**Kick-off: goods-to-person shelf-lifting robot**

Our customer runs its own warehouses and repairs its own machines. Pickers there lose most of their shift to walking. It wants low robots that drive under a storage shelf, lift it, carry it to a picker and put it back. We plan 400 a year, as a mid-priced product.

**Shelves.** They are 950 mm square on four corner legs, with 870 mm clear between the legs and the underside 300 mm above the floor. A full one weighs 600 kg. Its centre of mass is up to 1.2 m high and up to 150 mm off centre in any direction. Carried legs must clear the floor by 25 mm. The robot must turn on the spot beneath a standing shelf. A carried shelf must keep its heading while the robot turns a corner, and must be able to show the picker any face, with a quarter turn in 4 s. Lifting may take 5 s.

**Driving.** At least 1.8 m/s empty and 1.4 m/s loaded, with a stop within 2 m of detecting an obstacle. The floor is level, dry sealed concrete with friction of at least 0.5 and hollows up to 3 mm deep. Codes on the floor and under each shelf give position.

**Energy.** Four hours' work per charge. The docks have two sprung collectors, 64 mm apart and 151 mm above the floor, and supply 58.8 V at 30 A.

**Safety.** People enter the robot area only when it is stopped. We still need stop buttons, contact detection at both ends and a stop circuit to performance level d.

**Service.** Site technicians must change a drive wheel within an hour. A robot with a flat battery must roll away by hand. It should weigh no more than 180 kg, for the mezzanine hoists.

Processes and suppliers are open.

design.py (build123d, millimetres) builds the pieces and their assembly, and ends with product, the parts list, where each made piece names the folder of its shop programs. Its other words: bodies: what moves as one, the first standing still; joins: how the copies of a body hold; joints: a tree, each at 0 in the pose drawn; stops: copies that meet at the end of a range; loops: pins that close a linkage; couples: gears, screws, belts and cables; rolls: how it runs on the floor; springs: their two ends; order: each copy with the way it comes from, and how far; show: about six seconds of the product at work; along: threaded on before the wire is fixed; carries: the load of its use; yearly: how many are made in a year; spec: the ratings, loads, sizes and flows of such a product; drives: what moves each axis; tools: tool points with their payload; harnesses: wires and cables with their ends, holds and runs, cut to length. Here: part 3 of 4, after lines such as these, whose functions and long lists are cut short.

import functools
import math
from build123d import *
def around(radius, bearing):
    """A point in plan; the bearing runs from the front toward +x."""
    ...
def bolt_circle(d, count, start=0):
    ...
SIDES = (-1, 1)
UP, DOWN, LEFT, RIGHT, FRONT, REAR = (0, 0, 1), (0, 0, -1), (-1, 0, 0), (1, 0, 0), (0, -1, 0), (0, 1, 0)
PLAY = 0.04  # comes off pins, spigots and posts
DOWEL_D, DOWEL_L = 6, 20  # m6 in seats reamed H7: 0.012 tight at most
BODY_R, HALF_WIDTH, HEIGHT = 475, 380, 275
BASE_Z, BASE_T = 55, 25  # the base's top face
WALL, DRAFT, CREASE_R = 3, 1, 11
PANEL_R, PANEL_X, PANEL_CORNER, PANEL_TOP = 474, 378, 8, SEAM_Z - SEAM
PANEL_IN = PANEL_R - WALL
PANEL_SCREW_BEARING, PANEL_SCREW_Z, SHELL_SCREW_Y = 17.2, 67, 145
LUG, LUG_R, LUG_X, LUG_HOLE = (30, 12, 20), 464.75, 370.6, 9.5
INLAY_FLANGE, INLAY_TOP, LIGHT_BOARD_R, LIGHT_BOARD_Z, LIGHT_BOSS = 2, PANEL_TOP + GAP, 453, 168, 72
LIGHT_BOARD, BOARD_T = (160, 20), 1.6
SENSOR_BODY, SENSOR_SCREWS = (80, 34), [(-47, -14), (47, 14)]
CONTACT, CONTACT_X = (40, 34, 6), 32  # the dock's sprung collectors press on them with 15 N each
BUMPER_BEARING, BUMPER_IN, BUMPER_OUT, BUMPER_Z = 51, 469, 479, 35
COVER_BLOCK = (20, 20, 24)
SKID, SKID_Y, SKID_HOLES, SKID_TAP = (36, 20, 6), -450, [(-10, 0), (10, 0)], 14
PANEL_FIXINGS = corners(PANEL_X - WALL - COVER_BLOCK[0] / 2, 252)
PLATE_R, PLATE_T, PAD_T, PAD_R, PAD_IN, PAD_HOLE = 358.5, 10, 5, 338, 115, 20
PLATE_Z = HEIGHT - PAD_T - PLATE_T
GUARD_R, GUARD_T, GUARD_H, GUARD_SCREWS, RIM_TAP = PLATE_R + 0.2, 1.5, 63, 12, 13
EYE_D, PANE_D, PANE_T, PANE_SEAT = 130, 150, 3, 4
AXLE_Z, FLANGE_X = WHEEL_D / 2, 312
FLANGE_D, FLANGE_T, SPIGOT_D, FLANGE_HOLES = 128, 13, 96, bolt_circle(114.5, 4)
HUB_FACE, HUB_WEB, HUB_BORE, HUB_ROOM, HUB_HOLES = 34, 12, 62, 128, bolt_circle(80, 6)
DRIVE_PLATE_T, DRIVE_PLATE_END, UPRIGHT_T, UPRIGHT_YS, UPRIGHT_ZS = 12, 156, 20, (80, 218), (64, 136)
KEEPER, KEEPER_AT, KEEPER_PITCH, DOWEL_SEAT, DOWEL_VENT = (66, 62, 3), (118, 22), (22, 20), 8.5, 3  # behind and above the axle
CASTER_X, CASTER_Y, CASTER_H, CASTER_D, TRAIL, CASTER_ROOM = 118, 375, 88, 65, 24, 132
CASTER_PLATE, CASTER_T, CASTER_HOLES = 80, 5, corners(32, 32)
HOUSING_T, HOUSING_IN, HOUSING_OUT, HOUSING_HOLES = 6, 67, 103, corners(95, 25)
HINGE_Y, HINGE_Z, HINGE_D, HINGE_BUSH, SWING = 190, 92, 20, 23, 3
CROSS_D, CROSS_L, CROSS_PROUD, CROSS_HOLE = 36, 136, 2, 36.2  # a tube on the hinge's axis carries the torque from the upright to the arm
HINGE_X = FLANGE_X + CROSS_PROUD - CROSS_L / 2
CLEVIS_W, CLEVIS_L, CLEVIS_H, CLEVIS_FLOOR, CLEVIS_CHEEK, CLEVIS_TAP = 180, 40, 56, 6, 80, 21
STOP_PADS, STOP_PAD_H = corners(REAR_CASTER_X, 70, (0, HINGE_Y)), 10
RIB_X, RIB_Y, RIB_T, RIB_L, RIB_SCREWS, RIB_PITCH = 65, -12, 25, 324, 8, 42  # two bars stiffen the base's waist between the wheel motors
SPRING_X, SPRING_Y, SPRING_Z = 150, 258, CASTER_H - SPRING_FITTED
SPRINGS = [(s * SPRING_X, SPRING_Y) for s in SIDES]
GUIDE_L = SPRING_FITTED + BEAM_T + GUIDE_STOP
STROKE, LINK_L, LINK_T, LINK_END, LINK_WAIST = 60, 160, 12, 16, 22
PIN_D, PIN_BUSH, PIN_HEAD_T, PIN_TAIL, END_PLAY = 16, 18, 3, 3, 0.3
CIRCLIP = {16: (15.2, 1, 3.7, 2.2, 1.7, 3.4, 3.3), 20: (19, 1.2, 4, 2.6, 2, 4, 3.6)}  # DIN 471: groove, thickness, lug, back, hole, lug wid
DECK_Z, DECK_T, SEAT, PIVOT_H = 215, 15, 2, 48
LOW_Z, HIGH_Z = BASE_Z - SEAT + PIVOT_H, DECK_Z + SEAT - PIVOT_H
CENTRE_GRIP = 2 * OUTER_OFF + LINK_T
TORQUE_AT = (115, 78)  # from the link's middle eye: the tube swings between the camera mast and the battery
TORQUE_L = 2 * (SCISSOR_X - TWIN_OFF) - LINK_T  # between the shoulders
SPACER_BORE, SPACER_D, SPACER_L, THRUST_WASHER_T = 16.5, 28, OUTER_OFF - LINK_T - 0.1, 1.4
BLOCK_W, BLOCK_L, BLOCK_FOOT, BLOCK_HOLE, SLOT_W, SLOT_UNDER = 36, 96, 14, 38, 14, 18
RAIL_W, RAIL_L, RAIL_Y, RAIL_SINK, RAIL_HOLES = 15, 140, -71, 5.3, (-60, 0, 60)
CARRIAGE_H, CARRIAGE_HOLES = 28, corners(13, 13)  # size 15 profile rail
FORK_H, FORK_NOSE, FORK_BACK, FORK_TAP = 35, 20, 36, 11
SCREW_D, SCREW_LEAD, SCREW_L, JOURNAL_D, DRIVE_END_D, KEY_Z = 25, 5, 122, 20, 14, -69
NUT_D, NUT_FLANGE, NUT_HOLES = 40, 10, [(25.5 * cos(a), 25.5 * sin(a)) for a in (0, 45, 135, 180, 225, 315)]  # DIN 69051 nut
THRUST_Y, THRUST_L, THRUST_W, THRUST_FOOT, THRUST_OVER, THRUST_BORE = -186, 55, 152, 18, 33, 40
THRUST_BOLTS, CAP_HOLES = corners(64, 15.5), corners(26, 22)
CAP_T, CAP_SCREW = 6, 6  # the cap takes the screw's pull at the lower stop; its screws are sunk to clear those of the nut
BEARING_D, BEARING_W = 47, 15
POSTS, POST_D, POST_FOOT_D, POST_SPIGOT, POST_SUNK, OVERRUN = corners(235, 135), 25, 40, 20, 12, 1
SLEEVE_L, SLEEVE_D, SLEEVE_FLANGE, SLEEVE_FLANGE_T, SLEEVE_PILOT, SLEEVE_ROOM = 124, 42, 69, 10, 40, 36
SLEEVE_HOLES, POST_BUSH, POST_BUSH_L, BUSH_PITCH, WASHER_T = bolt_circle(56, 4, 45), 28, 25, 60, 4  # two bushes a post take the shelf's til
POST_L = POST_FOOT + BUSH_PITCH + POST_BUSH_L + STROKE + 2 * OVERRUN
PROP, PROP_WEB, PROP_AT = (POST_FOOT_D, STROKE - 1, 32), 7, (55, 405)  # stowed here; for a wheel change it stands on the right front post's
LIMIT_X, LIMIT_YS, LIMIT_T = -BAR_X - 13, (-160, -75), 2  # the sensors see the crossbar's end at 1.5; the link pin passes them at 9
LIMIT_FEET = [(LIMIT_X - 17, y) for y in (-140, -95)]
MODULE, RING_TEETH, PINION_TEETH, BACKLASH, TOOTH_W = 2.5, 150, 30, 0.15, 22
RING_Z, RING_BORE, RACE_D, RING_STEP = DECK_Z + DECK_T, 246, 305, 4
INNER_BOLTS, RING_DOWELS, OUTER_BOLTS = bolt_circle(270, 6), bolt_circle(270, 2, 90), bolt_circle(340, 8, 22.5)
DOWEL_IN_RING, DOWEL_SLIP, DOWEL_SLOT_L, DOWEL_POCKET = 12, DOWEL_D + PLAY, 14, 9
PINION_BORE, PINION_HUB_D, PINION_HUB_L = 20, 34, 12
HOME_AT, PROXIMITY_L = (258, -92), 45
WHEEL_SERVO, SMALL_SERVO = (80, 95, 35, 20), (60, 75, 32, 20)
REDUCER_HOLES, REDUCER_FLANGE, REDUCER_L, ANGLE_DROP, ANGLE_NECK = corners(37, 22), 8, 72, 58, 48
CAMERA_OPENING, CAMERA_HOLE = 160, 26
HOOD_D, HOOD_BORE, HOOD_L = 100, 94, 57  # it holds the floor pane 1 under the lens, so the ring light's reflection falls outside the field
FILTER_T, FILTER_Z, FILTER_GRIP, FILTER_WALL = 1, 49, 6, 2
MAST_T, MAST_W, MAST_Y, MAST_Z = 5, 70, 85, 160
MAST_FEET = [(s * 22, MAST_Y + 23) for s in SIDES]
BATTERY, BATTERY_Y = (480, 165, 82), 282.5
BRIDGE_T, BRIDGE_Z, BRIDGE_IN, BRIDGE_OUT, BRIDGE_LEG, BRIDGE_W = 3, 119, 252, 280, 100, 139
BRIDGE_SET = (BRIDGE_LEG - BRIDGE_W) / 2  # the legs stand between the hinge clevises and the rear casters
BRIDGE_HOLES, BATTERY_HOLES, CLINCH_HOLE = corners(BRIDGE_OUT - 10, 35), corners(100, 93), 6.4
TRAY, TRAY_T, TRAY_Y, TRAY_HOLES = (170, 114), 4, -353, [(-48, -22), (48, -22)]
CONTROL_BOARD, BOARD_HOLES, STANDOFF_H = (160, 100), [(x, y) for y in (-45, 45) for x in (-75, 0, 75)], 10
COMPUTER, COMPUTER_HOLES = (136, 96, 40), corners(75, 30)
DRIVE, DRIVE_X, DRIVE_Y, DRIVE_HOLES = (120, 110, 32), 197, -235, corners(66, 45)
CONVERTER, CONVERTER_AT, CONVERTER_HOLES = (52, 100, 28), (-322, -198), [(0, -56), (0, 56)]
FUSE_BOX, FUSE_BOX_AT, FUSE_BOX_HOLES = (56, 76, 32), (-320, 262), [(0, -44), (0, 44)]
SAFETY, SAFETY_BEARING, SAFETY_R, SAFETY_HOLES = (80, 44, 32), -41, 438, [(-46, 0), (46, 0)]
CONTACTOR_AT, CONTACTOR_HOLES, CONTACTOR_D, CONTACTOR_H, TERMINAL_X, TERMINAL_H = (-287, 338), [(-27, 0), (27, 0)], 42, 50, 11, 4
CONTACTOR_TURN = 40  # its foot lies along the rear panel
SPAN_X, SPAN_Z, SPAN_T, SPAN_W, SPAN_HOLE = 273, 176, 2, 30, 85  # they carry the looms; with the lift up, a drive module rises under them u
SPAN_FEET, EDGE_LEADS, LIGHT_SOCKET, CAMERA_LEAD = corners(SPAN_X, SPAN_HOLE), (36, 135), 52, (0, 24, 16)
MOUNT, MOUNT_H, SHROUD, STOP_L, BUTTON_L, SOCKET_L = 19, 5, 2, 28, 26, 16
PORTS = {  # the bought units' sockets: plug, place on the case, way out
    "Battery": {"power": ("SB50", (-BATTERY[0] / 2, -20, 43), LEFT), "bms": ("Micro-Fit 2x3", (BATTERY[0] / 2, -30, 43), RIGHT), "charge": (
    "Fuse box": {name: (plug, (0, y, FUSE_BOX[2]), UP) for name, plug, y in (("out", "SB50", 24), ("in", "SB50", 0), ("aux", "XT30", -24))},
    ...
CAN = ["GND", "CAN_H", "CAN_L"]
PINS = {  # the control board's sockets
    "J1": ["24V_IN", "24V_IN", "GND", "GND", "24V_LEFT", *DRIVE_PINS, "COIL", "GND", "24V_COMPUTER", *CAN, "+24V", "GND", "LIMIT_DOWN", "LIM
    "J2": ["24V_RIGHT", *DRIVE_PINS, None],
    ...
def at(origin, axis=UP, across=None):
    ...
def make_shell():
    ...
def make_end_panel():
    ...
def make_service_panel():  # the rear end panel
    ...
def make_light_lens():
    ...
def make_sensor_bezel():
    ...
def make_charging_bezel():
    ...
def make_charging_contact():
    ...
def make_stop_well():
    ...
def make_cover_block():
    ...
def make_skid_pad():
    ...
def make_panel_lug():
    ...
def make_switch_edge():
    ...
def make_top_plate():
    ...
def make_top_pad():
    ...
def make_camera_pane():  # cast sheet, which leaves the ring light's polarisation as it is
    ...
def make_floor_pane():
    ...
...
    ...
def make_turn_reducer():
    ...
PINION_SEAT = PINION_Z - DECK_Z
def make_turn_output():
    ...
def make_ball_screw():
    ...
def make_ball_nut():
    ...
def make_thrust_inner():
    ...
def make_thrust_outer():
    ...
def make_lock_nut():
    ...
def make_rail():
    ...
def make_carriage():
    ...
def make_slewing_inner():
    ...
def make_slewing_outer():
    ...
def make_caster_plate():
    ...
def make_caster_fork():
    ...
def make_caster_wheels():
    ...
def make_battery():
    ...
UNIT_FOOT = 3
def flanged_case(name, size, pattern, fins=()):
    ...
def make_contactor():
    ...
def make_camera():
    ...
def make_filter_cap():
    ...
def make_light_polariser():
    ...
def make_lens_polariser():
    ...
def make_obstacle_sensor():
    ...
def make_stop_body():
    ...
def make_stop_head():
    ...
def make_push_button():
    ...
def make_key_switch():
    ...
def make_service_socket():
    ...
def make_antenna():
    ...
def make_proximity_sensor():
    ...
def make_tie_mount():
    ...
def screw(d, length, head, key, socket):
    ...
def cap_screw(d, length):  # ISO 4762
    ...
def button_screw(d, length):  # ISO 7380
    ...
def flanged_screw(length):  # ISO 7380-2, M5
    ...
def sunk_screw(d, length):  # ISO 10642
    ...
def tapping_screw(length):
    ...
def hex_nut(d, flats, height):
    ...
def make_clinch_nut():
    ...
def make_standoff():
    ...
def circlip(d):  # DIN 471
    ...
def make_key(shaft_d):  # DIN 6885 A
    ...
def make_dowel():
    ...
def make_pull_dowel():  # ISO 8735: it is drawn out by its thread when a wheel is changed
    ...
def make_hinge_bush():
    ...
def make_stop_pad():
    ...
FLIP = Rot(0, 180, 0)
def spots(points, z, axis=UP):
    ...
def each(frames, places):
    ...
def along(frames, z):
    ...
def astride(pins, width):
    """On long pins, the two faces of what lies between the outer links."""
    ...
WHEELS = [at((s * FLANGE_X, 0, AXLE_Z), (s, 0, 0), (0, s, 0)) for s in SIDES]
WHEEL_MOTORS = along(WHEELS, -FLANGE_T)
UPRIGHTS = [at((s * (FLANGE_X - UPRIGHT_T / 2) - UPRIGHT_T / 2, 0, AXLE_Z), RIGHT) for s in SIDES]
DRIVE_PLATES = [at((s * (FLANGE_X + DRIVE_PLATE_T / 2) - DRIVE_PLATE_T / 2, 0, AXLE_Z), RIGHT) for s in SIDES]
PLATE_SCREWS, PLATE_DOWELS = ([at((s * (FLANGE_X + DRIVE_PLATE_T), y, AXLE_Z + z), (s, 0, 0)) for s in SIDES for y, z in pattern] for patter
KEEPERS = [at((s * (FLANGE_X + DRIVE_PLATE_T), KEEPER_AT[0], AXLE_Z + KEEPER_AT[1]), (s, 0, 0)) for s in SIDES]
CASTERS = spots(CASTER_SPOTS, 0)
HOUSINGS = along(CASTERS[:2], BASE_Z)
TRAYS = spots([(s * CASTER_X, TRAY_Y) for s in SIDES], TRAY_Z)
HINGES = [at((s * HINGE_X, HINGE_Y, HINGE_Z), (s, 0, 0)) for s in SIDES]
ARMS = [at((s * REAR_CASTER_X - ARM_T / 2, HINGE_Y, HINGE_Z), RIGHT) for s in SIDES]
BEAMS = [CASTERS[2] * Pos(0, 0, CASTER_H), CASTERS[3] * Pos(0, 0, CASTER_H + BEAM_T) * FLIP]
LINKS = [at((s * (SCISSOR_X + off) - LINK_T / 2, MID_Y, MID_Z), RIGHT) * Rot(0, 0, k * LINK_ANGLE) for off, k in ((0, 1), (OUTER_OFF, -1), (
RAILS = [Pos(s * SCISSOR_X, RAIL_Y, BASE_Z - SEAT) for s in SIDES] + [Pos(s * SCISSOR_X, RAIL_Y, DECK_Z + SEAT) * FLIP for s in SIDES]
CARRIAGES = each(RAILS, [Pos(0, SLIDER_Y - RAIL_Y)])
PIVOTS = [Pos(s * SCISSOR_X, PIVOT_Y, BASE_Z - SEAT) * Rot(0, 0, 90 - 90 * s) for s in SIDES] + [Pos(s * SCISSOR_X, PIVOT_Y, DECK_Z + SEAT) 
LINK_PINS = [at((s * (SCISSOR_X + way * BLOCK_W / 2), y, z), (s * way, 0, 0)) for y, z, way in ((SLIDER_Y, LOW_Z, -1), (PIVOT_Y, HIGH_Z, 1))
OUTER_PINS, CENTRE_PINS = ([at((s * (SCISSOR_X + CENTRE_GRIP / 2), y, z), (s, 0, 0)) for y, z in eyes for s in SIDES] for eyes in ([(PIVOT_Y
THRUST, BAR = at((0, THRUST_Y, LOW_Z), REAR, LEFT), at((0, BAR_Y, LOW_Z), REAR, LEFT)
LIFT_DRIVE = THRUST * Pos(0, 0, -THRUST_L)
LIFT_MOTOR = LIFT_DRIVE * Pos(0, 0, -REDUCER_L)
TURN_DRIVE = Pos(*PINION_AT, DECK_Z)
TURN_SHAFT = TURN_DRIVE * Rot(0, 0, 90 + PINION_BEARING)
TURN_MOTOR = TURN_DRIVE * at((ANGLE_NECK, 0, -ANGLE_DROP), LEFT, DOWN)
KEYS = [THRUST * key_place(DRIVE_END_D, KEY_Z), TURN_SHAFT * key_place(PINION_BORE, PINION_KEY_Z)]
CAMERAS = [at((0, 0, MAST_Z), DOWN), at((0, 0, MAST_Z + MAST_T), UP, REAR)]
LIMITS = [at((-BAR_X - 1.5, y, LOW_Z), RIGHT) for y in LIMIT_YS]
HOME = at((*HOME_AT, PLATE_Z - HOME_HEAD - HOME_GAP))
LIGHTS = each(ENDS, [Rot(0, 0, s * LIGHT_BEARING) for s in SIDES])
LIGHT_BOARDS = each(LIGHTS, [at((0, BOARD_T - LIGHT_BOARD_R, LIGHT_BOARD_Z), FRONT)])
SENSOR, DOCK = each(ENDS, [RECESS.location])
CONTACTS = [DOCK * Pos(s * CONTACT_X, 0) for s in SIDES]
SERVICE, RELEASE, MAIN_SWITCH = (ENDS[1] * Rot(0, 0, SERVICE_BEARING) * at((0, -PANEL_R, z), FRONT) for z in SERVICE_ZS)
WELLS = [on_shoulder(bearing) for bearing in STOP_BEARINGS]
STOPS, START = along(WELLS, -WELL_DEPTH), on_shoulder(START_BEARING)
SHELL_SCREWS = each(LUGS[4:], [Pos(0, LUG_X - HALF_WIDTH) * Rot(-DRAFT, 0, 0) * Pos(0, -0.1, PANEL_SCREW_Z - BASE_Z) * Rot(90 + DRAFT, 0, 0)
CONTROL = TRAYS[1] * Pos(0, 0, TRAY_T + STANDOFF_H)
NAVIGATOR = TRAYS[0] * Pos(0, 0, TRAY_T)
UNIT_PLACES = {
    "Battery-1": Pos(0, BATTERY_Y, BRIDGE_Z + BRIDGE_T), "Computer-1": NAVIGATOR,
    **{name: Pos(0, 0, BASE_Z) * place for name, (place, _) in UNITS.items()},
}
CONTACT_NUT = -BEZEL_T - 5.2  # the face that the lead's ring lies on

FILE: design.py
# ---------------------------------------------------------------- wiring
# Rails
#   BAT    50.4 V from the battery, whose BMS the key switch wakes: 16 mm2 behind its 60 A fuse; then 10 mm2 behind the slow 40 A fuse,
#          through the contactor to both servo drives in a chain (32 A; 65 A for the second that the wheels' peak lasts)
#   AUX    50.4 V behind the 5 A fuse: the converter
#   CHARGE 58.8 V 30 A from the dock contacts to the battery's switched charge port
#   24V_IN from the 6.25 A converter on two pins, 4.5 A with all four brakes open. Four plug-in fuses on the control board share it out:
#     24V_LEFT, 24V_RIGHT  3 A each: a drive's logic, two encoders and two brakes (1.6 A)
#     24V_COMPUTER         2 A: computer and cameras (0.8 A)
#     +24V                 1 A: safety controller, contactor coil, sensors, lights (0.5 A)
#   24V_SERVICE from the service socket through a diode to 24V_IN, for a robot whose battery is flat (3.1 A with both wheel brakes open)
#   3.3 V  made on the control board; 5 V for encoders comes from the drives, for the cameras from the computer's USB
# Loads and inputs
#   left wheel, lift: servo drive 1; right wheel, turntable: servo drive 2; each by a power lead and a screened lead for encoder and brake
#   drives, computer, BMS, service socket: CAN at 500 kbit/s in screened twisted pairs, terminated in the computer and the BMS
#   stop buttons (two pulsed channels), switch edges, the obstacle sensor's stop output and the microcontroller's ALIVE pulse go to the safety
#     controller. It drops RUN at once, so the drives brake on their ramp (1.6 s loaded), and 2.2 s later both torque-off lines and the contactor;
#     an edge drops all at once. After a button or an edge only the start button brings them back; after an obstacle they return when the field is clear
#   obstacle sensor: before each move the microcontroller picks its field, by the speed asked and the lift's height, and stops ALIVE if a wheel outruns it.
#     Even fields are as wide as a shelf, odd ones as the robot: 0 and 1 reach 2 m; 2 and 3 0.7 m, to 0.8 m/s; 4 and 5 0.15 m, to 0.3 m/s.
#     6 reaches 0.06 m, for turning on the spot or turning the shelf, whose legs pass at 0.1 m or more; 7 is blank, for standing, lifting and docking.
#     A broken wire gives a larger field. In fields 2 to 5 the warning output looks further ahead, so the robot slows before it has to stop
#   brake release: the button switches a test pulse to the safety controller. That gives RELEASE only on a fresh press, with a stop button latched and
#     the 2.2 s run out, and reads the line back: a stuck contact or a short stops the robot on its ramp and bars the start. Only the wheels are freed
#   start button: shell loom; lift limits: main loom; turntable home, rear edge: rear loom; front edge: its own lead
#   lights, obstacle sensor, key switch: the looms of the two end panels

PANELS = ["End panel-1", "Service panel-1"]


def lying(host, x, y, z, turn, bundle):
    return host, Pos(x, y, z) * Rot(0, 0, turn), bundle


def on_panel(n, bearing, z, bundle):
    return PANELS[n - 1], ENDS[n - 1] * Rot(0, 0, bearing) * at((0, -math.sqrt(PANEL_IN**2 - (MOUNT / 2) ** 2), z), REAR, UP), bundle


def on_skirt(y, z, bundle):
    return "Shell-1", Pos(HALF_WIDTH - WALL, y, BASE_Z) * Rot(0, -DRAFT, 0) * at((0, 0, z - BASE_Z), LEFT, UP), bundle


THRUST_TOP, SPAN_TOP = LOW_Z + THRUST_OVER, SPAN_Z + SPAN_T

TIES = {  # the copy that the mount sticks on, its place, the bundle's diameter
    **{name: lying("Base-1", x, y, BASE_Z, turn, d) for name, x, y, turn, d in (
        ("m1", 70, -286, 90, 12.5), ("m2", -70, -286, 90, 12.5), ("m3", -228, -308, 90, 12.5), ("m4", -282, -198, 0, 13.5), ("k1", -70, -260, 90, 13), ("k2", 70, -260, 90, 13),
        ("r1", 275, -330, 90, 8), ("r2", 343, -222, 0, 8), ("r6", 295, 270, 0, 3.4), ("w1", -DRIVE_X, -125, 0, 11), ("w2", DRIVE_X, -125, 0, 11), ("turn", 312, -258, 0, 10))},
    **{name: lying(f"Cable bridge-{n}", s * SPAN_X, y, SPAN_TOP, 0, d) for name, n, s, y, d in (("m5", 1, -1, -50, 13.5), ("m6", 1, -1, 50, 13.5), ("r3", 2, 1, -50, 7.5), ("r4", 2, 1, 50, 7.5))},
    **{name: lying(f"Drive upright-{n}", s * (FLANGE_X - UPRIGHT_T / 2), y, UPRIGHT_ZS[1], 0, d) for name, n, s, y, d in (("m7", 1, -1, 180, 13.5), ("r5", 2, 1, 155, 7.5))},
    "limit": lying("Servo drive-1", -240, -192, BASE_Z + DRIVE[2], 90, 3.5),
    "lift": lying("Bearing block-1", -26, -226, THRUST_TOP, 50, 10),
    "usb": lying("Bearing block-1", 10, -198, THRUST_TOP, 0, 6.8),
    **{f"f{k}": on_panel(1, bearing, z, d) for k, (bearing, z, d) in enumerate(((-15, 135, 3.6), (0, 105, 3.6), (15, 135, 5.2)), 1)},
    **{f"p{k}": on_panel(2, bearing, z, 3.6) for k, (bearing, z) in enumerate(((-13, 120), (0, 105), (15, 135)), 1)},
    "p0": on_panel(2, -26, 130, 8),
    **{f"s{k}": on_skirt(y, 188, 4) for k, y in enumerate(range(-240, 241, 120), 1)},
}
TIE_HOSTS, TIE_MOUNTS, _ = zip(*TIES.values())
COLOURS = {"GND": "black", "BAT-": "black", "CHARGE-": "black", "CAN_H": "yellow", "CAN_L": "green", "LIGHT": "blue", "U": "brown", "V": "grey", "W": "blue"}
FEEDBACK = [("5V", "red", 0.15), ("0V", "black", 0.15), ("DATA+", "yellow", 0.02), ("DATA-", "green", 0.02), ("BRAKE+", "brown", 0.65), ("BRAKE-", "white", 0.65)]
HEAVY = "10 mm2 silicone"


def mounts_on(*hosts):
    return [f"Tie mount-{n}" for n, host in enumerate(TIE_HOSTS, 1) if host in hosts]


def xyz(vector):
    return [round(v, 3) for v in vector]


def end(on, by, place, **more):
    return {"on": on, "by": by, "at": xyz(place.position), "out": xyz(place.z_axis.direction), "row": xyz(place.x_axis.direction), **more}


def port(copy, name, **more):
    plug, point, out = PORTS[copy[:-2]][name]
    return end(copy, plug, UNIT_PLACES[copy] * at(point, out) * Pos(0, 0, SHROUD), **more)


def socket(reference, board="Control board-1", **more):
    return {"board": board, "ref": reference, **more}


def wires(nets, a, b, size="AWG24", amps=0.1):
    """One wire a net, from the pins a and b onward."""
    pin = lambda first, k: f"{first.split('.')[0]}.{int(first.split('.')[1]) + k}"
    colour = lambda net: COLOURS.get(net, "red" if "+" in net or "24V" in net else "white")
    return [[net, pin(a, k), pin(b, k), f"{size} {colour(net)}", amps] for k, net in enumerate(nets)]


def fan(reference, first, count, to, *rating):
    return wires(PINS[reference][first - 1:first - 1 + count], f"board.{first}", to, *rating)


def can(a, b):
    """A screened twisted pair with its ground, from the pins a and b onward; the screen ends on the ground pin."""
    cores = [[net, p.split(".")[1], q.split(".")[1], COLOURS[net], 0.05] for net, p, q, *_ in wires(CAN, a, b)]
    return {"kind": "3x0.14 screened twisted CAN cable, 120 ohm", "d": 4, "from": a.split(".")[0], "to": b.split(".")[0], "cores": cores}


def covered(cover, *via):
    return {"via": list(via), "cover": cover}


def harness(name, after, ends, runs, wires=(), cables=()):
    used = [stop for run in runs for stop in (run["via"] if isinstance(run, dict) else run) if isinstance(stop, str)]
    holds = {tie: {"tie": f"Tie mount-{n}", "at": xyz((place * Pos(0, 0, MOUNT_H + d / 2)).position), "along": xyz(place.y_axis.direction)}
             for n, (tie, (_, place, d)) in enumerate(TIES.items(), 1) if tie in used}
    return {"name": name, "after": after, "ends": ends, "holds": holds, "runs": runs, "wires": list(wires), "cables": list(cables)}


def servo_leads(name, after, brake, motor, servo, drive, channel, rating, power, feedback):
    """The two leads of a servo: its glands grip them on the moving side, and a tie before the plugs."""
    glands = [end(brake, "lead", motor * at(gland_mouth(servo, s), REAR)) for s in SIDES]
    ends = {"motor": glands[0], "power": port(drive, f"power {channel}"), "encoder": glands[1], "feedback": port(drive, f"feedback {channel}")}
    runs = [covered("orange sleeve", "motor", *power, "power"), ["encoder", *feedback, "feedback"]]
    cable = {"kind": "6x0.14 screened robot cable", "d": 5, "from": "encoder", "to": "feedback", "cores": [[net, str(k), str(k), colour, amps] for k, (net, colour, amps) in enumerate(FEEDBACK, 1)]}
    return harness(f"{name} leads", after, ends, runs, wires("UVW", "motor.1", "power.1", *rating), [cable])


def tail(on, by, place, length, **more):
    """The leads or lugs at the back of a sensor, switch or socket."""
    return end(on, by, place * at((0, 0, -length), DOWN), **more)


def edge_lead(n):
    return end(f"Switch edge-{n}", "lead", Rot(0, 0, EDGE_LEADS[n - 1]) * at((0, -BUMPER_IN, (BUMPER_Z + BASE_Z) / 2), REAR))


INLINE = {"by": "Micro-Fit 2x6", "at": [294, 260, 138], "row": RIGHT}
CHASSIS_WIRED = mounts_on("Drive upright-1")[0]
HARNESSES = [
    harness("Battery lead", CHASSIS_WIRED, {"battery": port("Battery-1", "power", keyed="blue housing"), "fuses": port("Fuse box-1", "in", keyed="blue housing")},
            [["battery", 82, [-309, 262, 155], "fuses"]], wires(["BAT+", "BAT-"], "battery.1", "fuses.1", "16 mm2 silicone", 35)),
    harness("Main loom", CHASSIS_WIRED, {
        "board": socket("J1"), "computer": port("Computer-1", "supply"), "drive": port("Servo drive-1", "control"), "bus": port("Servo drive-1", "in"),
        "stops": socket("J8"), "safety": port("Safety controller-1", "signals"),
        "low": port("Converter-1", "out"), "high": port("Converter-1", "in"), "fuses": port("Fuse box-1", "out"), "aux": port("Fuse box-1", "aux"),
        "down": tail("Proximity sensor-1", "lead", LIMITS[0], PROXIMITY_L), "up": tail("Proximity sensor-2", "lead", LIMITS[1], PROXIMITY_L),
        "coil": end("Contactor-1", "lead", UNIT_PLACES["Contactor-1"] * Rot(0, 0, -CONTACTOR_TURN) * at((0, -CONTACTOR_D / 2, CONTACTOR_H - 8), FRONT)),
        **{name: end("Contactor-1", "ring M5", UNIT_PLACES["Contactor-1"] * at((s * TERMINAL_X, 0, CONTACTOR_H + TERMINAL_H), (*around(1, -CONTACTOR_TURN), 0), UP)) for name, s in (("line", -1), ("load", 1))},
    }, [
        covered("braid", "board", 180, [100, -310, 150], [122, -291, 125], [112, -286, 78], "m1", 145, [0, -286, 62], "m2", 165, [-135, -300, 66], "m3", 150, [-277, -285, 66], "m4", 210, [-276, -122, 125], "m5", 102, "m6", 175, "m7"),
        covered("braid", "stops", 155, [140, -305, 142], [136, -293, 115], [115, -286, 70], "m1"), covered("sleeve", "m3", 120, [-254, -312, 90], [-266, -318, 122], "safety"),
        covered("sleeve", "m3", 220, [-256, -304, 105], [-200, -315, 180], "computer"), covered("sleeve", "m3", 170, [-256, -312, 95], [-235, -305, 135], [-200, -290, 135], "drive"),
        ["m4", 180, [-282, -252, 100], [-260, -272, 150], "bus"], ["m4", 105, [-290, -228, 90], [-310, -233, 110], "low"], ["m4", 110, [-292, -168, 95], [-310, -163, 115], "high"],
        covered("sleeve", "m4", 130, [-288, -165, 85], [-280, -188, 105], "limit", 72, "down"), covered("sleeve", "m4", 205, [-284, -125, 75], [-250, -95, 98], "up"),
        ["m7", 170, [-272, 240, 135], [-268, 285, 112], "load"], ["m7", 160, [-280, 235, 125], [-277, 275, 98], "coil"], ["m7", 95, [-316, 228, 140], "aux"], ["m7", 165, [-340, 235, 160], [-340, 275, 160], "fuses"],
        ["fuses", 125, [-310, 286, 150], [-290, 288, 125], "line"],
    ], [
        *fan("J1", 1, 4, "low.1", "AWG20", 2.3), *fan("J1", 5, 2, "drive.1", "AWG22", 1.6), *fan("J1", 9, 5, "drive.5"), *fan("J1", 14, 2, "coil.1", "AWG24", 0.13),
        *fan("J1", 16, 2, "computer.1", "AWG22", 0.8), *fan("J1", 20, 3, "down.1"), *fan("J1", 20, 2, "up.1"), *fan("J1", 23, 1, "up.3"), *wires(PINS["J8"], "stops.1", "safety.1", "AWG26", 0.3),
        *wires(["BAT+"], "fuses.1", "line.1", HEAVY, 32), *wires(["BUS+"], "load.1", "bus.1", HEAVY, 32), *wires(["BAT-"], "fuses.2", "bus.2", HEAVY, 32), *wires(["AUX+", "BAT-"], "aux.1", "high.1", "AWG20", 2),
    ], [can("board.6", "drive.2"), can("board.17", "computer.2")]),
    harness("Drive link", CHASSIS_WIRED, {"left": port("Servo drive-1", "out"), "right": port("Servo drive-2", "in")},
            [["left", 160, [-135, -270, 148], [-108, -262, 100], "k1", 145, [0, -260, 62], "k2", 160, [108, -262, 100], [135, -270, 148], "right"]], wires(["BUS+", "BAT-"], "left.1", "right.1", HEAVY, 20)),
    harness("Right drive lead", CHASSIS_WIRED, {"board": socket("J2"), "drive": port("Servo drive-2", "control")},
            [covered("sleeve", "board", 135, [189, -295, 165], "drive")], fan("J2", 1, 2, "drive.1", "AWG22", 1.6) + fan("J2", 5, 5, "drive.5"), [can("board.2", "drive.2")]),
    servo_leads("Left wheel", CHASSIS_WIRED, "Wheel brake-1", WHEEL_MOTORS[0], WHEEL_SERVO, "Servo drive-1", "A", ("2.5 mm2 silicone", 19),
                [250, [-198, -30, 185], [-202, -78, 115], "w1", 45], [235, [-190, -48, 182], [-194, -88, 115], "w1", 46]),
    servo_leads("Right wheel", CHASSIS_WIRED, "Wheel brake-2", WHEEL_MOTORS[1], WHEEL_SERVO, "Servo drive-2", "A", ("2.5 mm2 silicone", 19),
                [220, [188, -45, 175], [192, -84, 115], "w2", 45], [255, [198, -35, 190], [202, -84, 115], "w2", 46]),
    servo_leads("Lift", CHASSIS_WIRED, "Lift brake-1", LIFT_MOTOR, SMALL_SERVO, "Servo drive-1", "B", ("1.5 mm2 silicone", 11),
                [225, [10, -367, 180], [8, -280, 146], "lift", 135, [-80, -208, 108]], [225, [-10, -362, 185], [-6, -280, 150], "lift", 145, [-82, -190, 108]]),
    harness("Camera leads", CHASSIS_WIRED, {
        **{f"camera{n}": end(f"Camera-{n}", "lead", CAMERAS[n - 1] * at(CAMERA_LEAD, REAR)) for n in (1, 2)}, **{f"usb{n}": port("Computer-1", f"usb {n}") for n in (1, 2)},
    }, [["camera1", 185, [4, -110, 156], "usb", 185, [-15, -275, 190], "usb1"], ["camera2", 240, [-50, -30, 179], [-15, -120, 162], "usb", 205, [-30, -275, 195], "usb2"]],
        cables=[{"kind": "USB cable", "d": 4, "from": f"camera{n}", "to": f"usb{n}", "amps": 0.4} for n in (1, 2)]),
    servo_leads("Turn", "@deck", "Turn brake-1", TURN_MOTOR, SMALL_SERVO, "Servo drive-2", "B", ("1.5 mm2 silicone", 11),
                [255, [258, -335, 110], "turn", 61], [275, [262, -345, 125], "turn", 90]),
    harness("Rear loom", "Switch edge-2", {
        "board": socket("J3"), "home": tail("Proximity sensor-3", "lead", HOME, PROXIMITY_L), "bms": port("Battery-1", "bms"), "edge": edge_lead(2), "panel": {**INLINE, "out": FRONT, "mates": "Rear panel loom.loom"},
    }, [
        covered("braid", "board", 170, [215, -332, 152], [242, -331, 95], "r1", 150, [334, -297, 64], "r2", 240, [310, -130, 130], "r3", 102, "r4", 132, "r5"),
        covered("sleeve", "r2", 275, [310, -150, 75], [268, -105, 125], "home"), covered("sleeve", "r5", 138, [295, 235, 165], "bms"), covered("sleeve", "r5", 104, "panel"),
        covered("sleeve", "r5", 210, [312, 225, 132], [305, 235, 80], "r6", 80, [303, 303, 50], "edge"),
    ], [
        *fan("J3", 1, 2, "panel.1", "AWG22", 3.1), *fan("J3", 3, 3, "panel.3"), *fan("J3", 14, 1, "panel.11"),
        *wires(["KEY", "WAKE"], "bms.4", "panel.9"), *fan("J3", 9, 2, "edge.1"), *fan("J3", 11, 3, "home.1", "AWG24 flex"),
    ], [can("board.6", "bms.1"), can("bms.1", "panel.6")]),
    harness("Front edge lead", "Switch edge-1", {"board": socket("J6"), "edge": edge_lead(1)},
            [covered("sleeve", "board", 175, [205, -388, 132], [245, -350, 75], "edge")], fan("J6", 1, 2, "edge.1")),
    harness("Front panel loom", mounts_on("End panel-1")[-1], {
        "board": socket("J4", after="@end panel 1"), "left": socket("J2", "Light board-1"), "right": socket("J1", "Light board-2"),
        "sensor": end("Obstacle sensor-1", "lead", SENSOR * at((SENSOR_BODY[0] / 2, 0, -15), RIGHT)),
    }, [
        covered("sleeve", "board", 95, [150, -415, 150], "f3", 130, "f2", 130, "f1", 120, [-185, -395, 160], "left"),
        covered("sleeve", "f3", 135, [185, -395, 160], "right"), covered("sleeve", "f3", 90, [75, -443, 145], "sensor"),
    ], fan("J4", 1, 2, "left.1") + fan("J4", 3, 2, "right.1") + fan("J4", 5, 7, "sensor.1", "AWG26")),
    harness("Rear panel loom", mounts_on("Service panel-1")[-1], {
        "loom": {**INLINE, "out": REAR, "mates": "Rear loom.panel", "after": "@end panel 2"}, "right": socket("J2", "Light board-3"), "left": socket("J1", "Light board-4"),
        "service": tail("Service socket-1", "solder", SERVICE, SOCKET_L, pitch=2.5), "key": tail("Main switch-1", "solder", MAIN_SWITCH, BUTTON_L, pitch=6),
        "release": tail("Release button-1", "solder", RELEASE, BUTTON_L, pitch=6),
    }, [
        covered("sleeve", "loom", 180, [255, 365, 125], "p0", 112, "p1", 112, "p2", 130, "p3", 120, [-185, 395, 160], "left"), covered("sleeve", "p0", 125, [175, 400, 155], "right"),
        ["loom", 110, "service"], ["loom", 90, "release"], ["loom", 85, "key"],
    ], [
        *wires(PINS["J3"][:2], "loom.1", "service.2", "AWG22", 3.1), *wires(["KEY", "WAKE"], "loom.9", "key.1"),  # the service socket has the pins of CiA 303-1
        *wires(["TEST_A"], "loom.11", "release.1"), *wires(["RELEASE_ASK"], "loom.5", "release.2"),
        *wires(["+24V", "LIGHT"], "loom.3", "right.1", "AWG28"), *wires(["+24V", "LIGHT"], "loom.3", "left.1", "AWG28"),
    ], [can("loom.6", "service.3")]),
    harness("Charge lead", "Contact nut-1", {
        "battery": port("Battery-1", "charge", after="@end panel 2"),
        **{pole: end(f"Contact nut-{n}", "ring M6", CONTACTS[n - 1] * at((0, 0, CONTACT_NUT), REAR, DOWN)) for n, pole in enumerate(("minus", "plus"), 1)},
    }, [["battery", 85, [20, 430, 190], "minus"], ["battery", 85, [-20, 430, 190], "plus"]],
        wires(["CHARGE+"], "battery.1", "plus.1", HEAVY, 30) + wires(["CHARGE-"], "battery.2", "minus.1", HEAVY, 30)),
    harness("Shell loom", mounts_on("Shell-1")[-1], {
        "board": socket("J5", after="@shell"), "start": tail("Start button-1", "solder", START, BUTTON_L, pitch=6),
        **{name: tail(f"Stop switch-{n}", "solder", STOPS[n - 1], STOP_L, pitch=3.5) for n, name in enumerate(("front", "rear"), 1)},
    }, [
        covered("sleeve", "board", 280, [225, -375, 165], [335, -305, 185], "s1", 122, "s2", 122, "s3", 122, "s4", 122, "s5", 150, [335, 285, 188], [280, 270, 185], "rear"),
        covered("sleeve", "s1", 280, [330, -300, 195], [185, -350, 185], "front"), covered("sleeve", "s1", 195, [330, -295, 200], [255, -312, 200], "start"),
    ], [
        *fan("J5", 1, 1, "front.1"), *wires(["LOOP_A"], "front.2", "rear.1"), *fan("J5", 2, 1, "rear.2"),
        *fan("J5", 3, 1, "front.3"), *wires(["LOOP_B"], "front.4", "rear.3"), *fan("J5", 4, 1, "rear.4"), *fan("J5", 5, 2, "start.1"),
    ]),
]


def copies(piece, places):
    return [place * piece for place in places]


if __name__ == "__main__":
    assembly = Compound(children=[
        Pos(0, 0, BASE_Z) * make_base(),  # Base-1
        at((0, SKID_Y, BASE_Z - BASE_T), DOWN) * make_skid_pad(),  # Skid pad-1
        *copies(sunk_screw(4, 16), spots(SKID_TAPS, BASE_Z - BASE_T - SKID[2], DOWN)),  # Skid screw
        *copies(make_base_rib(), spots([(s * RIB_X, RIB_Y) for s in SIDES], BASE_Z)),  # Base rib
        *copies(sunk_screw(8, 45), spots(RIB_TAPS, BASE_Z + RIB_T)),  # Rib screw
        Pos(0, 0, BASE_Z - PANE_SEAT) * make_camera_hood(),  # Camera hood-1
        Pos(0, 0, BASE_Z - PANE_SEAT + HOOD_L) * make_floor_pane(),  # Floor pane-1
        *copies(make_dowel(), spots(RING_DOWELS, RING_Z + DOWEL_IN_RING - DOWEL_L)),  # Dowel
        *copies(make_pull_dowel(), each(PLATE_DOWELS, [FLIP])),  # Pull dowel
        *copies(make_drive_upright(), UPRIGHTS),  # Drive upright
        *copies(make_drive_plate(), DRIVE_PLATES),  # Drive plate
        *copies(make_dowel_keeper(), KEEPERS),  # Dowel keeper
        *copies(cap_screw(10, 30), along(PLATE_SCREWS, KEEPER[2])),  # Upright screw
        *copies(make_wheel_gearbox(), WHEELS),  # Wheel gearbox
        *copies(make_wheel_output(), WHEELS),  # Wheel output
        *copies(make_stator(WHEEL_SERVO), WHEEL_MOTORS),  # Wheel motor
        *copies(make_brake(WHEEL_SERVO), WHEEL_MOTORS),  # Wheel brake
        *copies(make_encoder(WHEEL_SERVO), WHEEL_MOTORS),  # Wheel encoder
        *copies(make_rotor(WHEEL_SERVO, 38), WHEEL_MOTORS),  # Wheel rotor
        *copies(cap_screw(6, 25), each(WHEELS, spots(FLANGE_HOLES, -FLANGE_T, DOWN))),  # Gearbox screw
        *copies(make_wheel_hub(), WHEELS),  # Wheel hub
        *copies(make_tyre(), WHEELS),  # Tyre
        *copies(cap_screw(5, 25), each(WHEELS, spots(HUB_HOLES, HUB_BACK))),  # Hub screw
        *copies(make_caster_housing(), HOUSINGS),  # Caster housing
        *copies(cap_screw(6, 20), spots(HOUSING_TAPS, BASE_Z + HOUSING_T)),  # Housing screw
        *copies(make_caster_plate(), CASTERS),  # Caster plate
        *copies(make_caster_fork(), CASTERS),  # Caster fork
        *copies(make_caster_wheels(), each(CASTERS, [at((0, -TRAIL, CASTER_D / 2), RIGHT)])),  # Caster wheels
        *copies(cap_screw(6, 12), each(CASTERS[:2], spots(CASTER_HOLES, CASTER_H - CASTER_T, DOWN))),  # Front caster screw
        *copies(cap_screw(6, 16), each(CASTERS[2:], spots(CASTER_HOLES, CASTER_H - CASTER_T, DOWN))),  # Rear caster screw
        *copies(make_hinge_clevis(), [at((s * HINGE_X, HINGE_Y, BASE_Z), UP, (s, 0, 0)) for s in SIDES]),  # Hinge clevis
        *copies(sunk_screw(8, 40), spots(CLEVIS_BOLTS, BASE_Z - BASE_T, DOWN)),  # Clevis screw
        *copies(make_swing_arm(), ARMS),  # Swing arm
        *copies(make_hinge_bush(), each(HINGES, [at((0, 0, s * CROSS_L / 2), (0, 0, -s)) for s in SIDES])),  # Hinge bush
        *copies(make_hinge_pin(), HINGES),  # Hinge pin
        *copies(circlip(HINGE_D), each(HINGES, [at((0, 0, s * HINGE_GROOVE), (0, 0, s)) for s in SIDES])),  # Hinge circlip
        *copies(screw(5, 8, [(5, 0)], 2.5, 3), spots([(s * (HINGE_X + CLEVIS_CHEEK), HINGE_Y) for s in SIDES], HINGE_Z + (HINGE_D - PLAY) / 2 + 8)),  # Set screw
        *copies(make_cross_member(), along(HINGES, -CROSS_L / 2)),  # Cross member
        *copies(make_caster_beam(), BEAMS),  # Caster beam
        *copies(make_spring(), spots(SPRINGS, SPRING_Z)),  # Spring
        *copies(make_spring_guide(), spots(SPRINGS, SPRING_Z)),  # Spring guide
        *copies(button_screw(8, 80), spots(SPRINGS, SPRING_Z + GUIDE_L + WASHER_T)),  # Spring bolt
        *copies(make_stop_pad(), spots(STOP_PADS, BASE_Z, DOWN)),  # Stop pad
        *copies(make_rail(), RAILS),  # Rail
        *copies(cap_screw(4, 20), each(RAILS, spots([(0, y) for y in RAIL_HOLES], RAIL_W - RAIL_SINK))),  # Rail screw
        *copies(make_carriage(), CARRIAGES),  # Carriage
        *copies(make_slider_fork(), along(CARRIAGES, CARRIAGE_H)),  # Slider fork
        *copies(cap_screw(4, 40), each(CARRIAGES, spots(CARRIAGE_HOLES, CARRIAGE_H + FORK_H))),  # Fork screw
        *copies(make_pivot_block(), PIVOTS),  # Pivot block
        *copies(cap_screw(10, 35), each(PIVOTS[:2], spots([(0, s * BLOCK_HOLE) for s in SIDES], BLOCK_FOOT))),  # Lower block screw
        *copies(cap_screw(10, 25), each(PIVOTS[2:], spots([(0, s * BLOCK_HOLE) for s in SIDES], BLOCK_FOOT))),  # Upper block screw
        *copies(make_scissor_link(), LINKS[:4]),  # Scissor link
        *copies(make_torque_link(), LINKS[4:]),  # Torque link
        LINKS[5] * Pos(*TORQUE_AT, -TORQUE_L / 2) * make_torque_tube(),  # Torque tube-1
        *copies(tube(PIN_D, PIN_BUSH, LINK_T), each(LINKS, spots(LINK_EYES, 0))),  # Link bush
        *copies(make_link_pin(), LINK_PINS),  # Link pin
        *copies(make_centre_pin(), CENTRE_PINS + OUTER_PINS),  # Centre pin
        *copies(tube(PIN_D + 0.2, 30, THRUST_WASHER_T), astride(OUTER_PINS, BLOCK_W)),  # Thrust washer
        *copies(make_link_spacer(), astride(CENTRE_PINS, LINK_T)),  # Link spacer
        *copies(circlip(PIN_D), along(along(LINK_PINS, -BLOCK_W) + along(CENTRE_PINS + OUTER_PINS, -CENTRE_GRIP), -END_PLAY - CIRCLIP[PIN_D][1])),  # Circlip
        BAR * make_crossbar(),  # Crossbar-1
        *copies(cap_screw(6, 50), each([BAR], spots(BAR_HOLES, 0, DOWN))),  # Crossbar screw
        BAR * make_ball_nut(),  # Ball nut-1
        *copies(cap_screw(6, 20), each([BAR], spots(NUT_HOLES, -NUT_FLANGE, DOWN))),  # Flange screw
        THRUST * make_ball_screw(),  # Ball screw-1
        THRUST * make_bearing_block(),  # Bearing block-1
        *copies(cap_screw(10, 40), spots(THRUST_TAPS, BASE_Z - SEAT + THRUST_FOOT)),  # Bearing block screw
        *copies(make_thrust_inner(), [THRUST * Pos(0, 0, -k * BEARING_W) for k in (1, 2)]),  # Thrust bearing inner
        *copies(make_thrust_outer(), [THRUST * Pos(0, 0, -k * BEARING_W) for k in (1, 2)]),  # Thrust bearing outer
        THRUST * make_bearing_cap(),  # Bearing cap-1
        *copies(sunk_screw(CAP_SCREW, 16), each([THRUST], spots(CAP_HOLES, CAP_T))),  # Cap screw
        THRUST * Pos(0, 0, -2 * BEARING_W) * FLIP * make_lock_nut(),  # Lock nut-1
        KEYS[0] * make_key(DRIVE_END_D),  # Drive end key-1
        LIFT_DRIVE * make_lift_reducer(),  # Lift reducer-1
        LIFT_DRIVE * make_lift_output(),  # Lift output-1
        LIFT_MOTOR * make_stator(SMALL_SERVO),  # Lift motor-1
        LIFT_MOTOR * make_brake(SMALL_SERVO),  # Lift brake-1
        LIFT_MOTOR * make_encoder(SMALL_SERVO),  # Lift encoder-1
        LIFT_MOTOR * make_rotor(SMALL_SERVO, REDUCER_L - 30),  # Lift rotor-1
        *copies(cap_screw(5, 18), each([LIFT_DRIVE], spots(REDUCER_HOLES, -REDUCER_FLANGE, DOWN)) + spots(TURN_TAPS, DECK_Z - REDUCER_FLANGE, DOWN)),  # Reducer screw
        *copies(make_guide_post(), spots(POSTS, BASE_Z)),  # Guide post
        *copies(sunk_screw(10, 30), spots(POSTS, BASE_Z - BASE_T, DOWN)),  # Post screw
        *copies(make_guide_sleeve(), spots(POSTS, DECK_Z)),  # Guide sleeve
        *copies(tube(POST_D, POST_BUSH, POST_BUSH_L), each(spots(POSTS, DECK_Z - SLEEVE_L), [Location(), Pos(0, 0, BUSH_PITCH)])),  # Guide bush
        *copies(cap_screw(6, 25), spots(SLEEVE_BOLTS, RING_Z)),  # Sleeve screw
        *copies(make_stop_washer(), spots(POSTS, BASE_Z + POST_L) + spots(SPRINGS, SPRING_Z + GUIDE_L)),  # Stop washer
        *copies(button_screw(8, 20), spots(POSTS, BASE_Z + POST_L + WASHER_T)),  # Stop screw
        Pos(LIMIT_X, LIMIT_Y, BASE_Z) * make_limit_bracket(),  # Limit bracket-1
        *copies(make_proximity_sensor(), LIMITS + [HOME]),  # Proximity sensor
        *copies(hex_nut(8, 13, 4), [at((x, y, LOW_Z), RIGHT) for x in (LIMIT_X - LIMIT_T - 4, LIMIT_X) for y in LIMIT_YS] + spots([HOME_AT], RING_Z)),  # Sensor nut
        Pos(0, 0, DECK_Z) * make_deck(),  # Deck-1
        Pos(0, 0, RING_Z) * make_slewing_inner(),  # Slewing ring inner-1
        Pos(0, 0, RING_Z) * make_slewing_outer(),  # Slewing ring gear-1
        *copies(cap_screw(8, 30), spots(INNER_BOLTS, PLATE_Z - RING_STEP - 9)),  # Ring screw

        TURN_DRIVE * make_turn_reducer(),  # Turn reducer-1
        TURN_SHAFT * make_turn_output(),  # Turn output-1
        TURN_MOTOR * make_stator(SMALL_SERVO),  # Turn motor-1
        TURN_MOTOR * make_brake(SMALL_SERVO),  # Turn brake-1
        TURN_MOTOR * make_encoder(SMALL_SERVO),  # Turn encoder-1
        TURN_MOTOR * make_rotor(SMALL_SERVO, 40),  # Turn rotor-1
        KEYS[1] * make_key(PINION_BORE),  # Pinion key-1
        TURN_SHAFT * Pos(0, 0, PINION_SEAT) * make_pinion(),  # Pinion-1
        TURN_SHAFT * Pos(0, 0, PINION_SEAT + TOOTH_W) * circlip(PINION_BORE),  # Pinion circlip-1
        Pos(0, 0, PLATE_Z) * make_top_plate(),  # Top plate-1
        *copies(sunk_screw(8, 25), spots(OUTER_BOLTS, PLATE_Z + PLATE_T)),  # Plate screw
        at((*HOME_AT, PLATE_Z), DOWN) * cap_screw(6, 10),  # Home target-1
        Pos(0, 0, PLATE_Z + PLATE_T) * make_top_pad(),  # Top pad-1
        Pos(0, 0, PLATE_Z + PLATE_T - PANE_SEAT) * make_camera_pane(),  # Camera pane-1
        Pos(0, 0, PLATE_Z + PLATE_T) * make_guard_ring(),  # Guard ring-1
        *copies(button_screw(4, 10), [Rot(0, 0, 360 * k / GUARD_SCREWS) * at((0, -GUARD_R - GUARD_T, PLATE_Z + PLATE_T / 2), FRONT) for k in range(GUARD_SCREWS)]),  # Rim screw
        at((0, 0, BASE_Z), UP, REAR) * make_camera_mast(),  # Camera mast-1
        *copies(make_cable_bridge(), [at((s * SPAN_X, 0, BASE_Z), UP, REAR) for s in SIDES]),  # Cable bridge
        Pos(*PROP_AT, BASE_Z) * make_deck_prop(),  # Deck prop-1
        *copies(cap_screw(5, 14), spots(MAST_FEET, BASE_Z + MAST_T) + spots(LIMIT_FEET, BASE_Z + LIMIT_T) + spots(SPAN_FEET, BASE_Z + SPAN_T) + spots([PROP_AT], BASE_Z + PROP_WEB)),  # Bracket screw
        *copies(make_camera(), CAMERAS),  # Camera
        CAMERAS[1] * make_filter_cap(),  # Filter cap-1
        CAMERAS[1] * Pos(0, 0, FILTER_Z) * make_light_polariser(),  # Light polariser-1
        CAMERAS[1] * Pos(0, 0, FILTER_Z) * make_lens_polariser(),  # Lens polariser-1
        *copies(cap_screw(4, 8), each(CAMERAS, spots(bolt_circle(2 * CAMERA_HOLE, 2), UNIT_FOOT))),  # Camera screw
        Pos(0, BATTERY_Y + BRIDGE_SET, BASE_Z) * make_battery_bridge(),  # Battery bridge-1
        *copies(cap_screw(6, 16), spots(BRIDGE_TAPS, BASE_Z + BRIDGE_T)),  # Bridge screw
        UNIT_PLACES["Battery-1"] * make_battery(),  # Battery-1
        *copies(make_clinch_nut(), each([UNIT_PLACES["Battery-1"]], spots(BATTERY_HOLES, -BRIDGE_T))),  # Clinch nut
        *copies(cap_screw(5, 8), each([UNIT_PLACES["Battery-1"]], spots(BATTERY_HOLES, UNIT_FOOT))),  # Battery screw
        *copies(flanged_case("Servo drive", DRIVE, DRIVE_HOLES, range(-30, 30, 8)), spots([(s * DRIVE_X, DRIVE_Y) for s in SIDES], BASE_Z)),  # Servo drive
        UNIT_PLACES["Converter-1"] * flanged_case("Converter", CONVERTER, CONVERTER_HOLES),  # Converter-1
        UNIT_PLACES["Fuse box-1"] * flanged_case("Fuse box", FUSE_BOX, FUSE_BOX_HOLES),  # Fuse box-1
        UNIT_PLACES["Contactor-1"] * make_contactor(),  # Contactor-1
        UNIT_PLACES["Safety controller-1"] * flanged_case("Safety controller", SAFETY, SAFETY_HOLES),  # Safety controller-1
        *copies(cap_screw(4, 12), spots(UNIT_TAPS, BASE_Z + UNIT_FOOT)),  # Unit screw
        *copies(make_electronics_tray(), TRAYS),  # Electronics tray
        *copies(sunk_screw(4, 10), each(TRAYS, spots(TRAY_HOLES, TRAY_T))),  # Tray screw
        *copies(make_standoff(), each(TRAYS[1:], spots(BOARD_HOLES, TRAY_T))),  # Standoff
        CONTROL * make_control_board(),  # Control board-1
        *copies(cap_screw(3, 6), each([CONTROL], spots(BOARD_HOLES, BOARD_T))),  # Board screw
        NAVIGATOR * flanged_case("Computer", COMPUTER, COMPUTER_HOLES, range(-22, 26, 8)),  # Computer-1
        *copies(cap_screw(4, 8), each([NAVIGATOR], spots(COMPUTER_HOLES, UNIT_FOOT))),  # Computer screw
        *copies(make_antenna(), each([NAVIGATOR], spots([(s * 45, -36) for s in SIDES], COMPUTER[2]))),  # Antenna
        *copies(make_tie_mount(), TIE_MOUNTS),  # Tie mount
        *copies(make_switch_edge(), ENDS),  # Switch edge
        *copies(make_panel_lug(), LUGS),  # Panel lug
        *copies(cap_screw(4, 30), spots(LUG_TAPS, BASE_Z + LUG[2])),  # Lug screw
        ENDS[0] * make_end_panel(),  # End panel-1
        ENDS[1] * make_service_panel(),  # Service panel-1
        *copies(button_screw(5, 12), each(LUGS[:4], [at((0, LUG_R - PANEL_R, PANEL_SCREW_Z - BASE_Z), FRONT)])),  # Panel screw
        *copies(make_light_lens(), LIGHTS),  # Light lens
        *copies(make_light_board(), LIGHT_BOARDS),  # Light board
        *copies(tapping_screw(9.5), each(LIGHT_BOARDS, spots([(s * LIGHT_BOSS, 0) for s in SIDES], 0, DOWN))),  # Light screw
        ENDS[0] * make_sensor_bezel(),  # Sensor bezel-1
        SENSOR * make_obstacle_sensor(),  # Obstacle sensor-1
        *copies(tapping_screw(13), each([SENSOR], spots(SENSOR_SCREWS, 6))),  # Sensor screw
        ENDS[1] * make_charging_bezel(),  # Charging bezel-1
        *copies(make_charging_contact(), CONTACTS),  # Charging contact
        *copies(sunk_screw(6, 20), along(CONTACTS, CONTACT[2])),  # Contact screw
        *copies(hex_nut(6, 10, 5.2), along(CONTACTS, CONTACT_NUT) + along(CONTACTS, CONTACT_NUT - 6.2)),  # Contact nut
        MAIN_SWITCH * make_key_switch(),  # Main switch-1
        SERVICE * make_service_socket(),  # Service socket-1
        RELEASE * make_push_button(),  # Release button-1
        Location() * make_shell(),  # Shell-1
        *copies(flanged_screw(16), SHELL_SCREWS),  # Shell screw
        *copies(make_cover_block(), spots(PANEL_FIXINGS, BASE_Z)),  # Cover block
        *copies(flanged_screw(35), spots(PANEL_FIXINGS, BASE_Z + COVER_BLOCK[2])),  # Cover screw
        *copies(make_stop_well(), WELLS),  # Stop well
        *copies(make_stop_body(), STOPS),  # Stop switch
        *copies(make_stop_head(), STOPS),  # Stop button
        START * make_push_button(),  # Start button-1
        *copies(hex_nut(16, 19, 3), along(STOPS, -WALL - 3) + along([START], -WALL - 3.4) + along([SERVICE, RELEASE, MAIN_SWITCH], -WALL - 3.15)),  # Panel nut
    ])


# ---------------------------------------------------------------- the product

def made(name, material, finish, **more):
    return {name: {"folder": name.lower().replace(" ", "_"), "material": material, "finish": finish, **more}}


def unit(name, material, finish, grams, threads=()):
    return {"bought": name, "material": material, "finish": finish, "grams": grams, "threads": list(threads)}


def thread(male, d, pitch, z0, z1, points=((0, 0),)):
    return [{"male": male, "d": d, "pitch": pitch, "from": [x, y, z0], "to": [x, y, z1]} for x, y in points]


def gearmotor(axis, case, name, grams):
    looks = {case: "aluminium", "output": "bright steel", "motor": "black paint", "brake": "dark grey paint", "encoder": "black plastic", "rotor": "bright steel"}
    return {f"{axis} {part}": unit(name, "steel", look, g) for (part, look), g in zip(looks.items(), grams)}


def some(name, first, last=None):
    return [f"{name}-{k}" for k in (range(first, last + 1) if last else range(1, first + 1))]


def put(names, way=UP, travel=60):
    return {"put": [names] if isinstance(names, str) else names, "from": [round(v, 5) for v in way], "travel": travel}


def first(*names):
    return {"put": list(names)}


def group(name, steps, way=UP, travel=200):
    return [{"group": name, "steps": steps}, put("@" + name, way, travel)]


def axis_of(place, sign=1):
    return tuple(sign * place.z_axis.direction)


def hinge(name, on, moves, point, axis=RIGHT, **more):
    return {"name": name, "type": "hinge", "on": on, "moves": moves, "at": list(point), "axis": list(axis), **more}


def slide(name, on, moves, point, axis, travel, **more):
    return {"name": name, "type": "slide", "on": on, "moves": moves, "at": list(point), "axis": list(axis), "range": [0, travel], **more}


ALUMINIUM, SHEET_ALUMINIUM, MILD, STRUCTURAL = "aluminium 6061-T6", "aluminium 5052-H32", "mild steel S235", "structural steel S355"
C45, ALLOY, SHAFT, ACETAL = "steel C45", "alloy steel 42CrMo4", "hardened shaft steel", "acetal (POM)"
YELLOW, BLACK = "#f2c832 plastic", "#14141c plastic"
CASTER = "twin-wheel AGV swivel castor 65 x 2 x 20 mm, cast polyurethane on steel, 300 kg rolling, 600 kg static, 88 high"
RAIL = "profile rail and carriage 15, standard, 140 long, 11.4 kN"
BALL_SCREW = "ball screw and nut 25 x 5, thread 122 long, 16.9 kN"
THRUST_BEARING = "angular contact thrust ball bearing 20TAC47, 20 x 47 x 15, sealed, 21.9 kN"
SLEWING_RING = "four-point ball slewing ring 246 x 380 x 30, sealed, module 2.5, 150 teeth"
STOP = "emergency stop button 16 mm, 40 mm head, short body, key release, 2 NC, 24 V 3 A"
NAVIGATION = "navigation computer 24 V 15 W with inertial unit, CAN with terminator, Wi-Fi and two antennas"
FILTER = "cross-polarising front cover for a 44 mm ring-light camera"
PUSH_BUTTON = "flat metal push button 16 mm, 1 NO, 24 V 2 A"
STANDARD = {  # screws into metal go in with medium threadlocker, which no join names
    "Dowel": "ISO2338 6x20", "Upright screw": "ISO4762 M10x30", "Gearbox screw": "ISO4762 M6x25", "Hub screw": "ISO4762 M5x25",
    "Housing screw": "ISO4762 M6x20", "Front caster screw": "ISO4762 M6x12", "Rear caster screw": "ISO4762 M6x16", "Clevis screw": "ISO10642 M8x40",
    "Spring bolt": "ISO7380 M8x80", "Stop pad": "FOOT 20x10", "Rail screw": "ISO4762 M4x20", "Fork screw": "ISO4762 M4x40",
    "Lower block screw": "ISO4762 M10x35", "Upper block screw": "ISO4762 M10x25", "Crossbar screw": "ISO4762 M6x50", "Flange screw": "ISO4762 M6x20",
    "Bearing block screw": "ISO4762 M10x40", "Cap screw": "ISO10642 M6x16", "Reducer screw": "ISO4762 M5x18", "Post screw": "ISO10642 M10x30",
    "Sleeve screw": "ISO4762 M6x25", "Stop screw": "ISO7380 M8x20", "Sensor nut": "ISO4035 M8x1", "Ring screw": "ISO4762 M8x30",
    "Plate screw": "ISO10642 M8x25", "Home target": "ISO4762 M6x10", "Bracket screw": "ISO4762 M5x14", "Camera screw": "ISO4762 M4x8",
    "Bridge screw": "ISO4762 M6x16", "Battery screw": "ISO4762 M5x8", "Unit screw": "ISO4762 M4x12", "Tray screw": "ISO10642 M4x10",
    "Board screw": "ISO4762 M3x6", "Computer screw": "ISO4762 M4x8", "Lug screw": "ISO4762 M4x30", "Light screw": "TAPPING 2.9x9.5",
    "Rib screw": "ISO10642 M8x45", "Skid screw": "ISO10642 M4x16", "Set screw": "ISO4026 M5x8",
}
BRIGHT = {"Rim screw": "ISO7380 M4x10", "Panel screw": "ISO7380 M5x12", "Sensor screw": "TAPPING 2.9x13"}
BRASS = {"Contact screw": "ISO10642 M6x20", "Contact nut": "ISO4032 M6"}
PIECES = {
    **made("Base", ALUMINIUM, "aluminium"),
    **made("Base rib", MILD, "zinc steel"),
    **made("Skid pad", ACETAL, "grey plastic"),
    **made("Shell", "ABS V0", YELLOW),
    **made("End panel", "ABS V0", BLACK),
    **made("Service panel", "ABS V0", BLACK),
    **made("Light lens", "PC", "#6f9dff plastic"),
    **made("Sensor bezel", "ABS V0", BLACK),
    **made("Charging bezel", "ABS V0", BLACK),
    **made("Charging contact", "copper", "nickel"),
    **made("Stop well", "ABS V0", YELLOW),
    **made("Cover block", "ABS", BLACK),
    **made("Panel lug", ALUMINIUM, "aluminium"),
    **made("Top plate", ALUMINIUM, "#2b2c33 paint"),
    **made("Top pad", "rubber NBR", "#55565e plastic"),
    **made("Camera pane", "acrylic", "clear"),
    **made("Floor pane", "acrylic", "clear"),
    **made("Camera hood", "ABS", BLACK),
    **made("Guard ring", SHEET_ALUMINIUM, "#2b2c33 paint"),
    **made("Drive upright", MILD, "dark grey paint"),
    **made("Drive plate", STRUCTURAL, "blackened steel"),
    **made("Dowel keeper", MILD, "zinc steel"),
    **made("Wheel hub", ALUMINIUM, "aluminium"),
    **made("Tyre", "TPU", "#77777c plastic"),
    **made("Caster housing", MILD, "zinc steel"),
    **made("Hinge clevis", ALUMINIUM, "aluminium"),
    **made("Swing arm", STRUCTURAL, "dark grey paint"),
    **made("Cross member", STRUCTURAL, "dark grey paint"),
    **made("Caster beam", STRUCTURAL, "dark grey paint"),
    **made("Spring", "spring steel", "blackened steel"),
    **made("Spring guide", "free-cutting steel 11SMnPb30", "zinc steel"),
    **made("Hinge pin", SHAFT, "ground steel"),
    **made("Link pin", ALLOY, "ground steel"),
    **made("Centre pin", ALLOY, "ground steel"),
    **made("Scissor link", STRUCTURAL, "blackened steel"),
    **made("Torque link", STRUCTURAL, "blackened steel"),
    **made("Torque tube", STRUCTURAL, "blackened steel"),
    **made("Link spacer", ACETAL, "white plastic"),
    **made("Pivot block", C45, "blackened steel"),
    **made("Slider fork", C45, "blackened steel"),
    **made("Crossbar", C45, "blackened steel"),
    **made("Bearing block", "aluminium 7075-T6", "aluminium"),
    **made("Bearing cap", MILD, "zinc steel"),
    **made("Guide post", C45, "ground steel"),
    **made("Guide sleeve", ALUMINIUM, "aluminium"),
    **made("Stop washer", MILD, "zinc steel"),
    **made("Deck prop", ALUMINIUM, "aluminium"),
    **made("Deck", ALUMINIUM, "aluminium"),
    **made("Pinion", C45, "blackened steel"),
    **made("Battery bridge", MILD, "zinc steel"),
    **made("Camera mast", MILD, "zinc steel"),
    **made("Limit bracket", MILD, "zinc steel"),
    **made("Cable bridge", MILD, "zinc steel"),
    **made("Electronics tray", SHEET_ALUMINIUM, "aluminium"),
    **made("Control board", "FR4", "green plastic"),
    **made("Light board", "FR4", "white plastic"),
    **gearmotor("Wheel", "gearbox", "wheel drive: servo 48 V 750 W with encoder and 4 N m spring brake for emergency stops, planetary gearbox 10:1, IP54", (1300, 1000, 1900, 550, 120, 650)),
    **gearmotor("Lift", "reducer", "servo 48 V 400 W with brake and encoder, hollow-shaft planetary reducer 15:1", (780, 380, 850, 350, 80, 320)),
    **gearmotor("Turn", "reducer", "servo 48 V 400 W with brake and encoder, right-angle planetary reducer 20:1", (1200, 480, 850, 350, 80, 330)),
    "Caster plate": unit(CASTER, "steel", "zinc steel", 320),
    "Caster fork": unit(CASTER, "steel", "zinc steel", 380),
    "Caster wheels": unit(CASTER, "polyurethane", "#4a4a52 plastic", 470),
    "Rail": unit(RAIL, "bearing steel", "ground steel", 200),
    "Carriage": unit(RAIL, "bearing steel", "ground steel", 180, thread(False, 4, 0.7, CARRIAGE_H, CARRIAGE_H - 6, CARRIAGE_HOLES)),
    "Ball screw": unit(BALL_SCREW, "bearing steel", "bright steel", 590, thread(True, SCREW_D, SCREW_LEAD, 0, SCREW_L) + thread(True, JOURNAL_D, 1, -40, -29)),
    "Ball nut": unit(BALL_SCREW, "bearing steel", "grey steel", 368, thread(False, SCREW_D, SCREW_LEAD, -NUT_FLANGE, 41)),
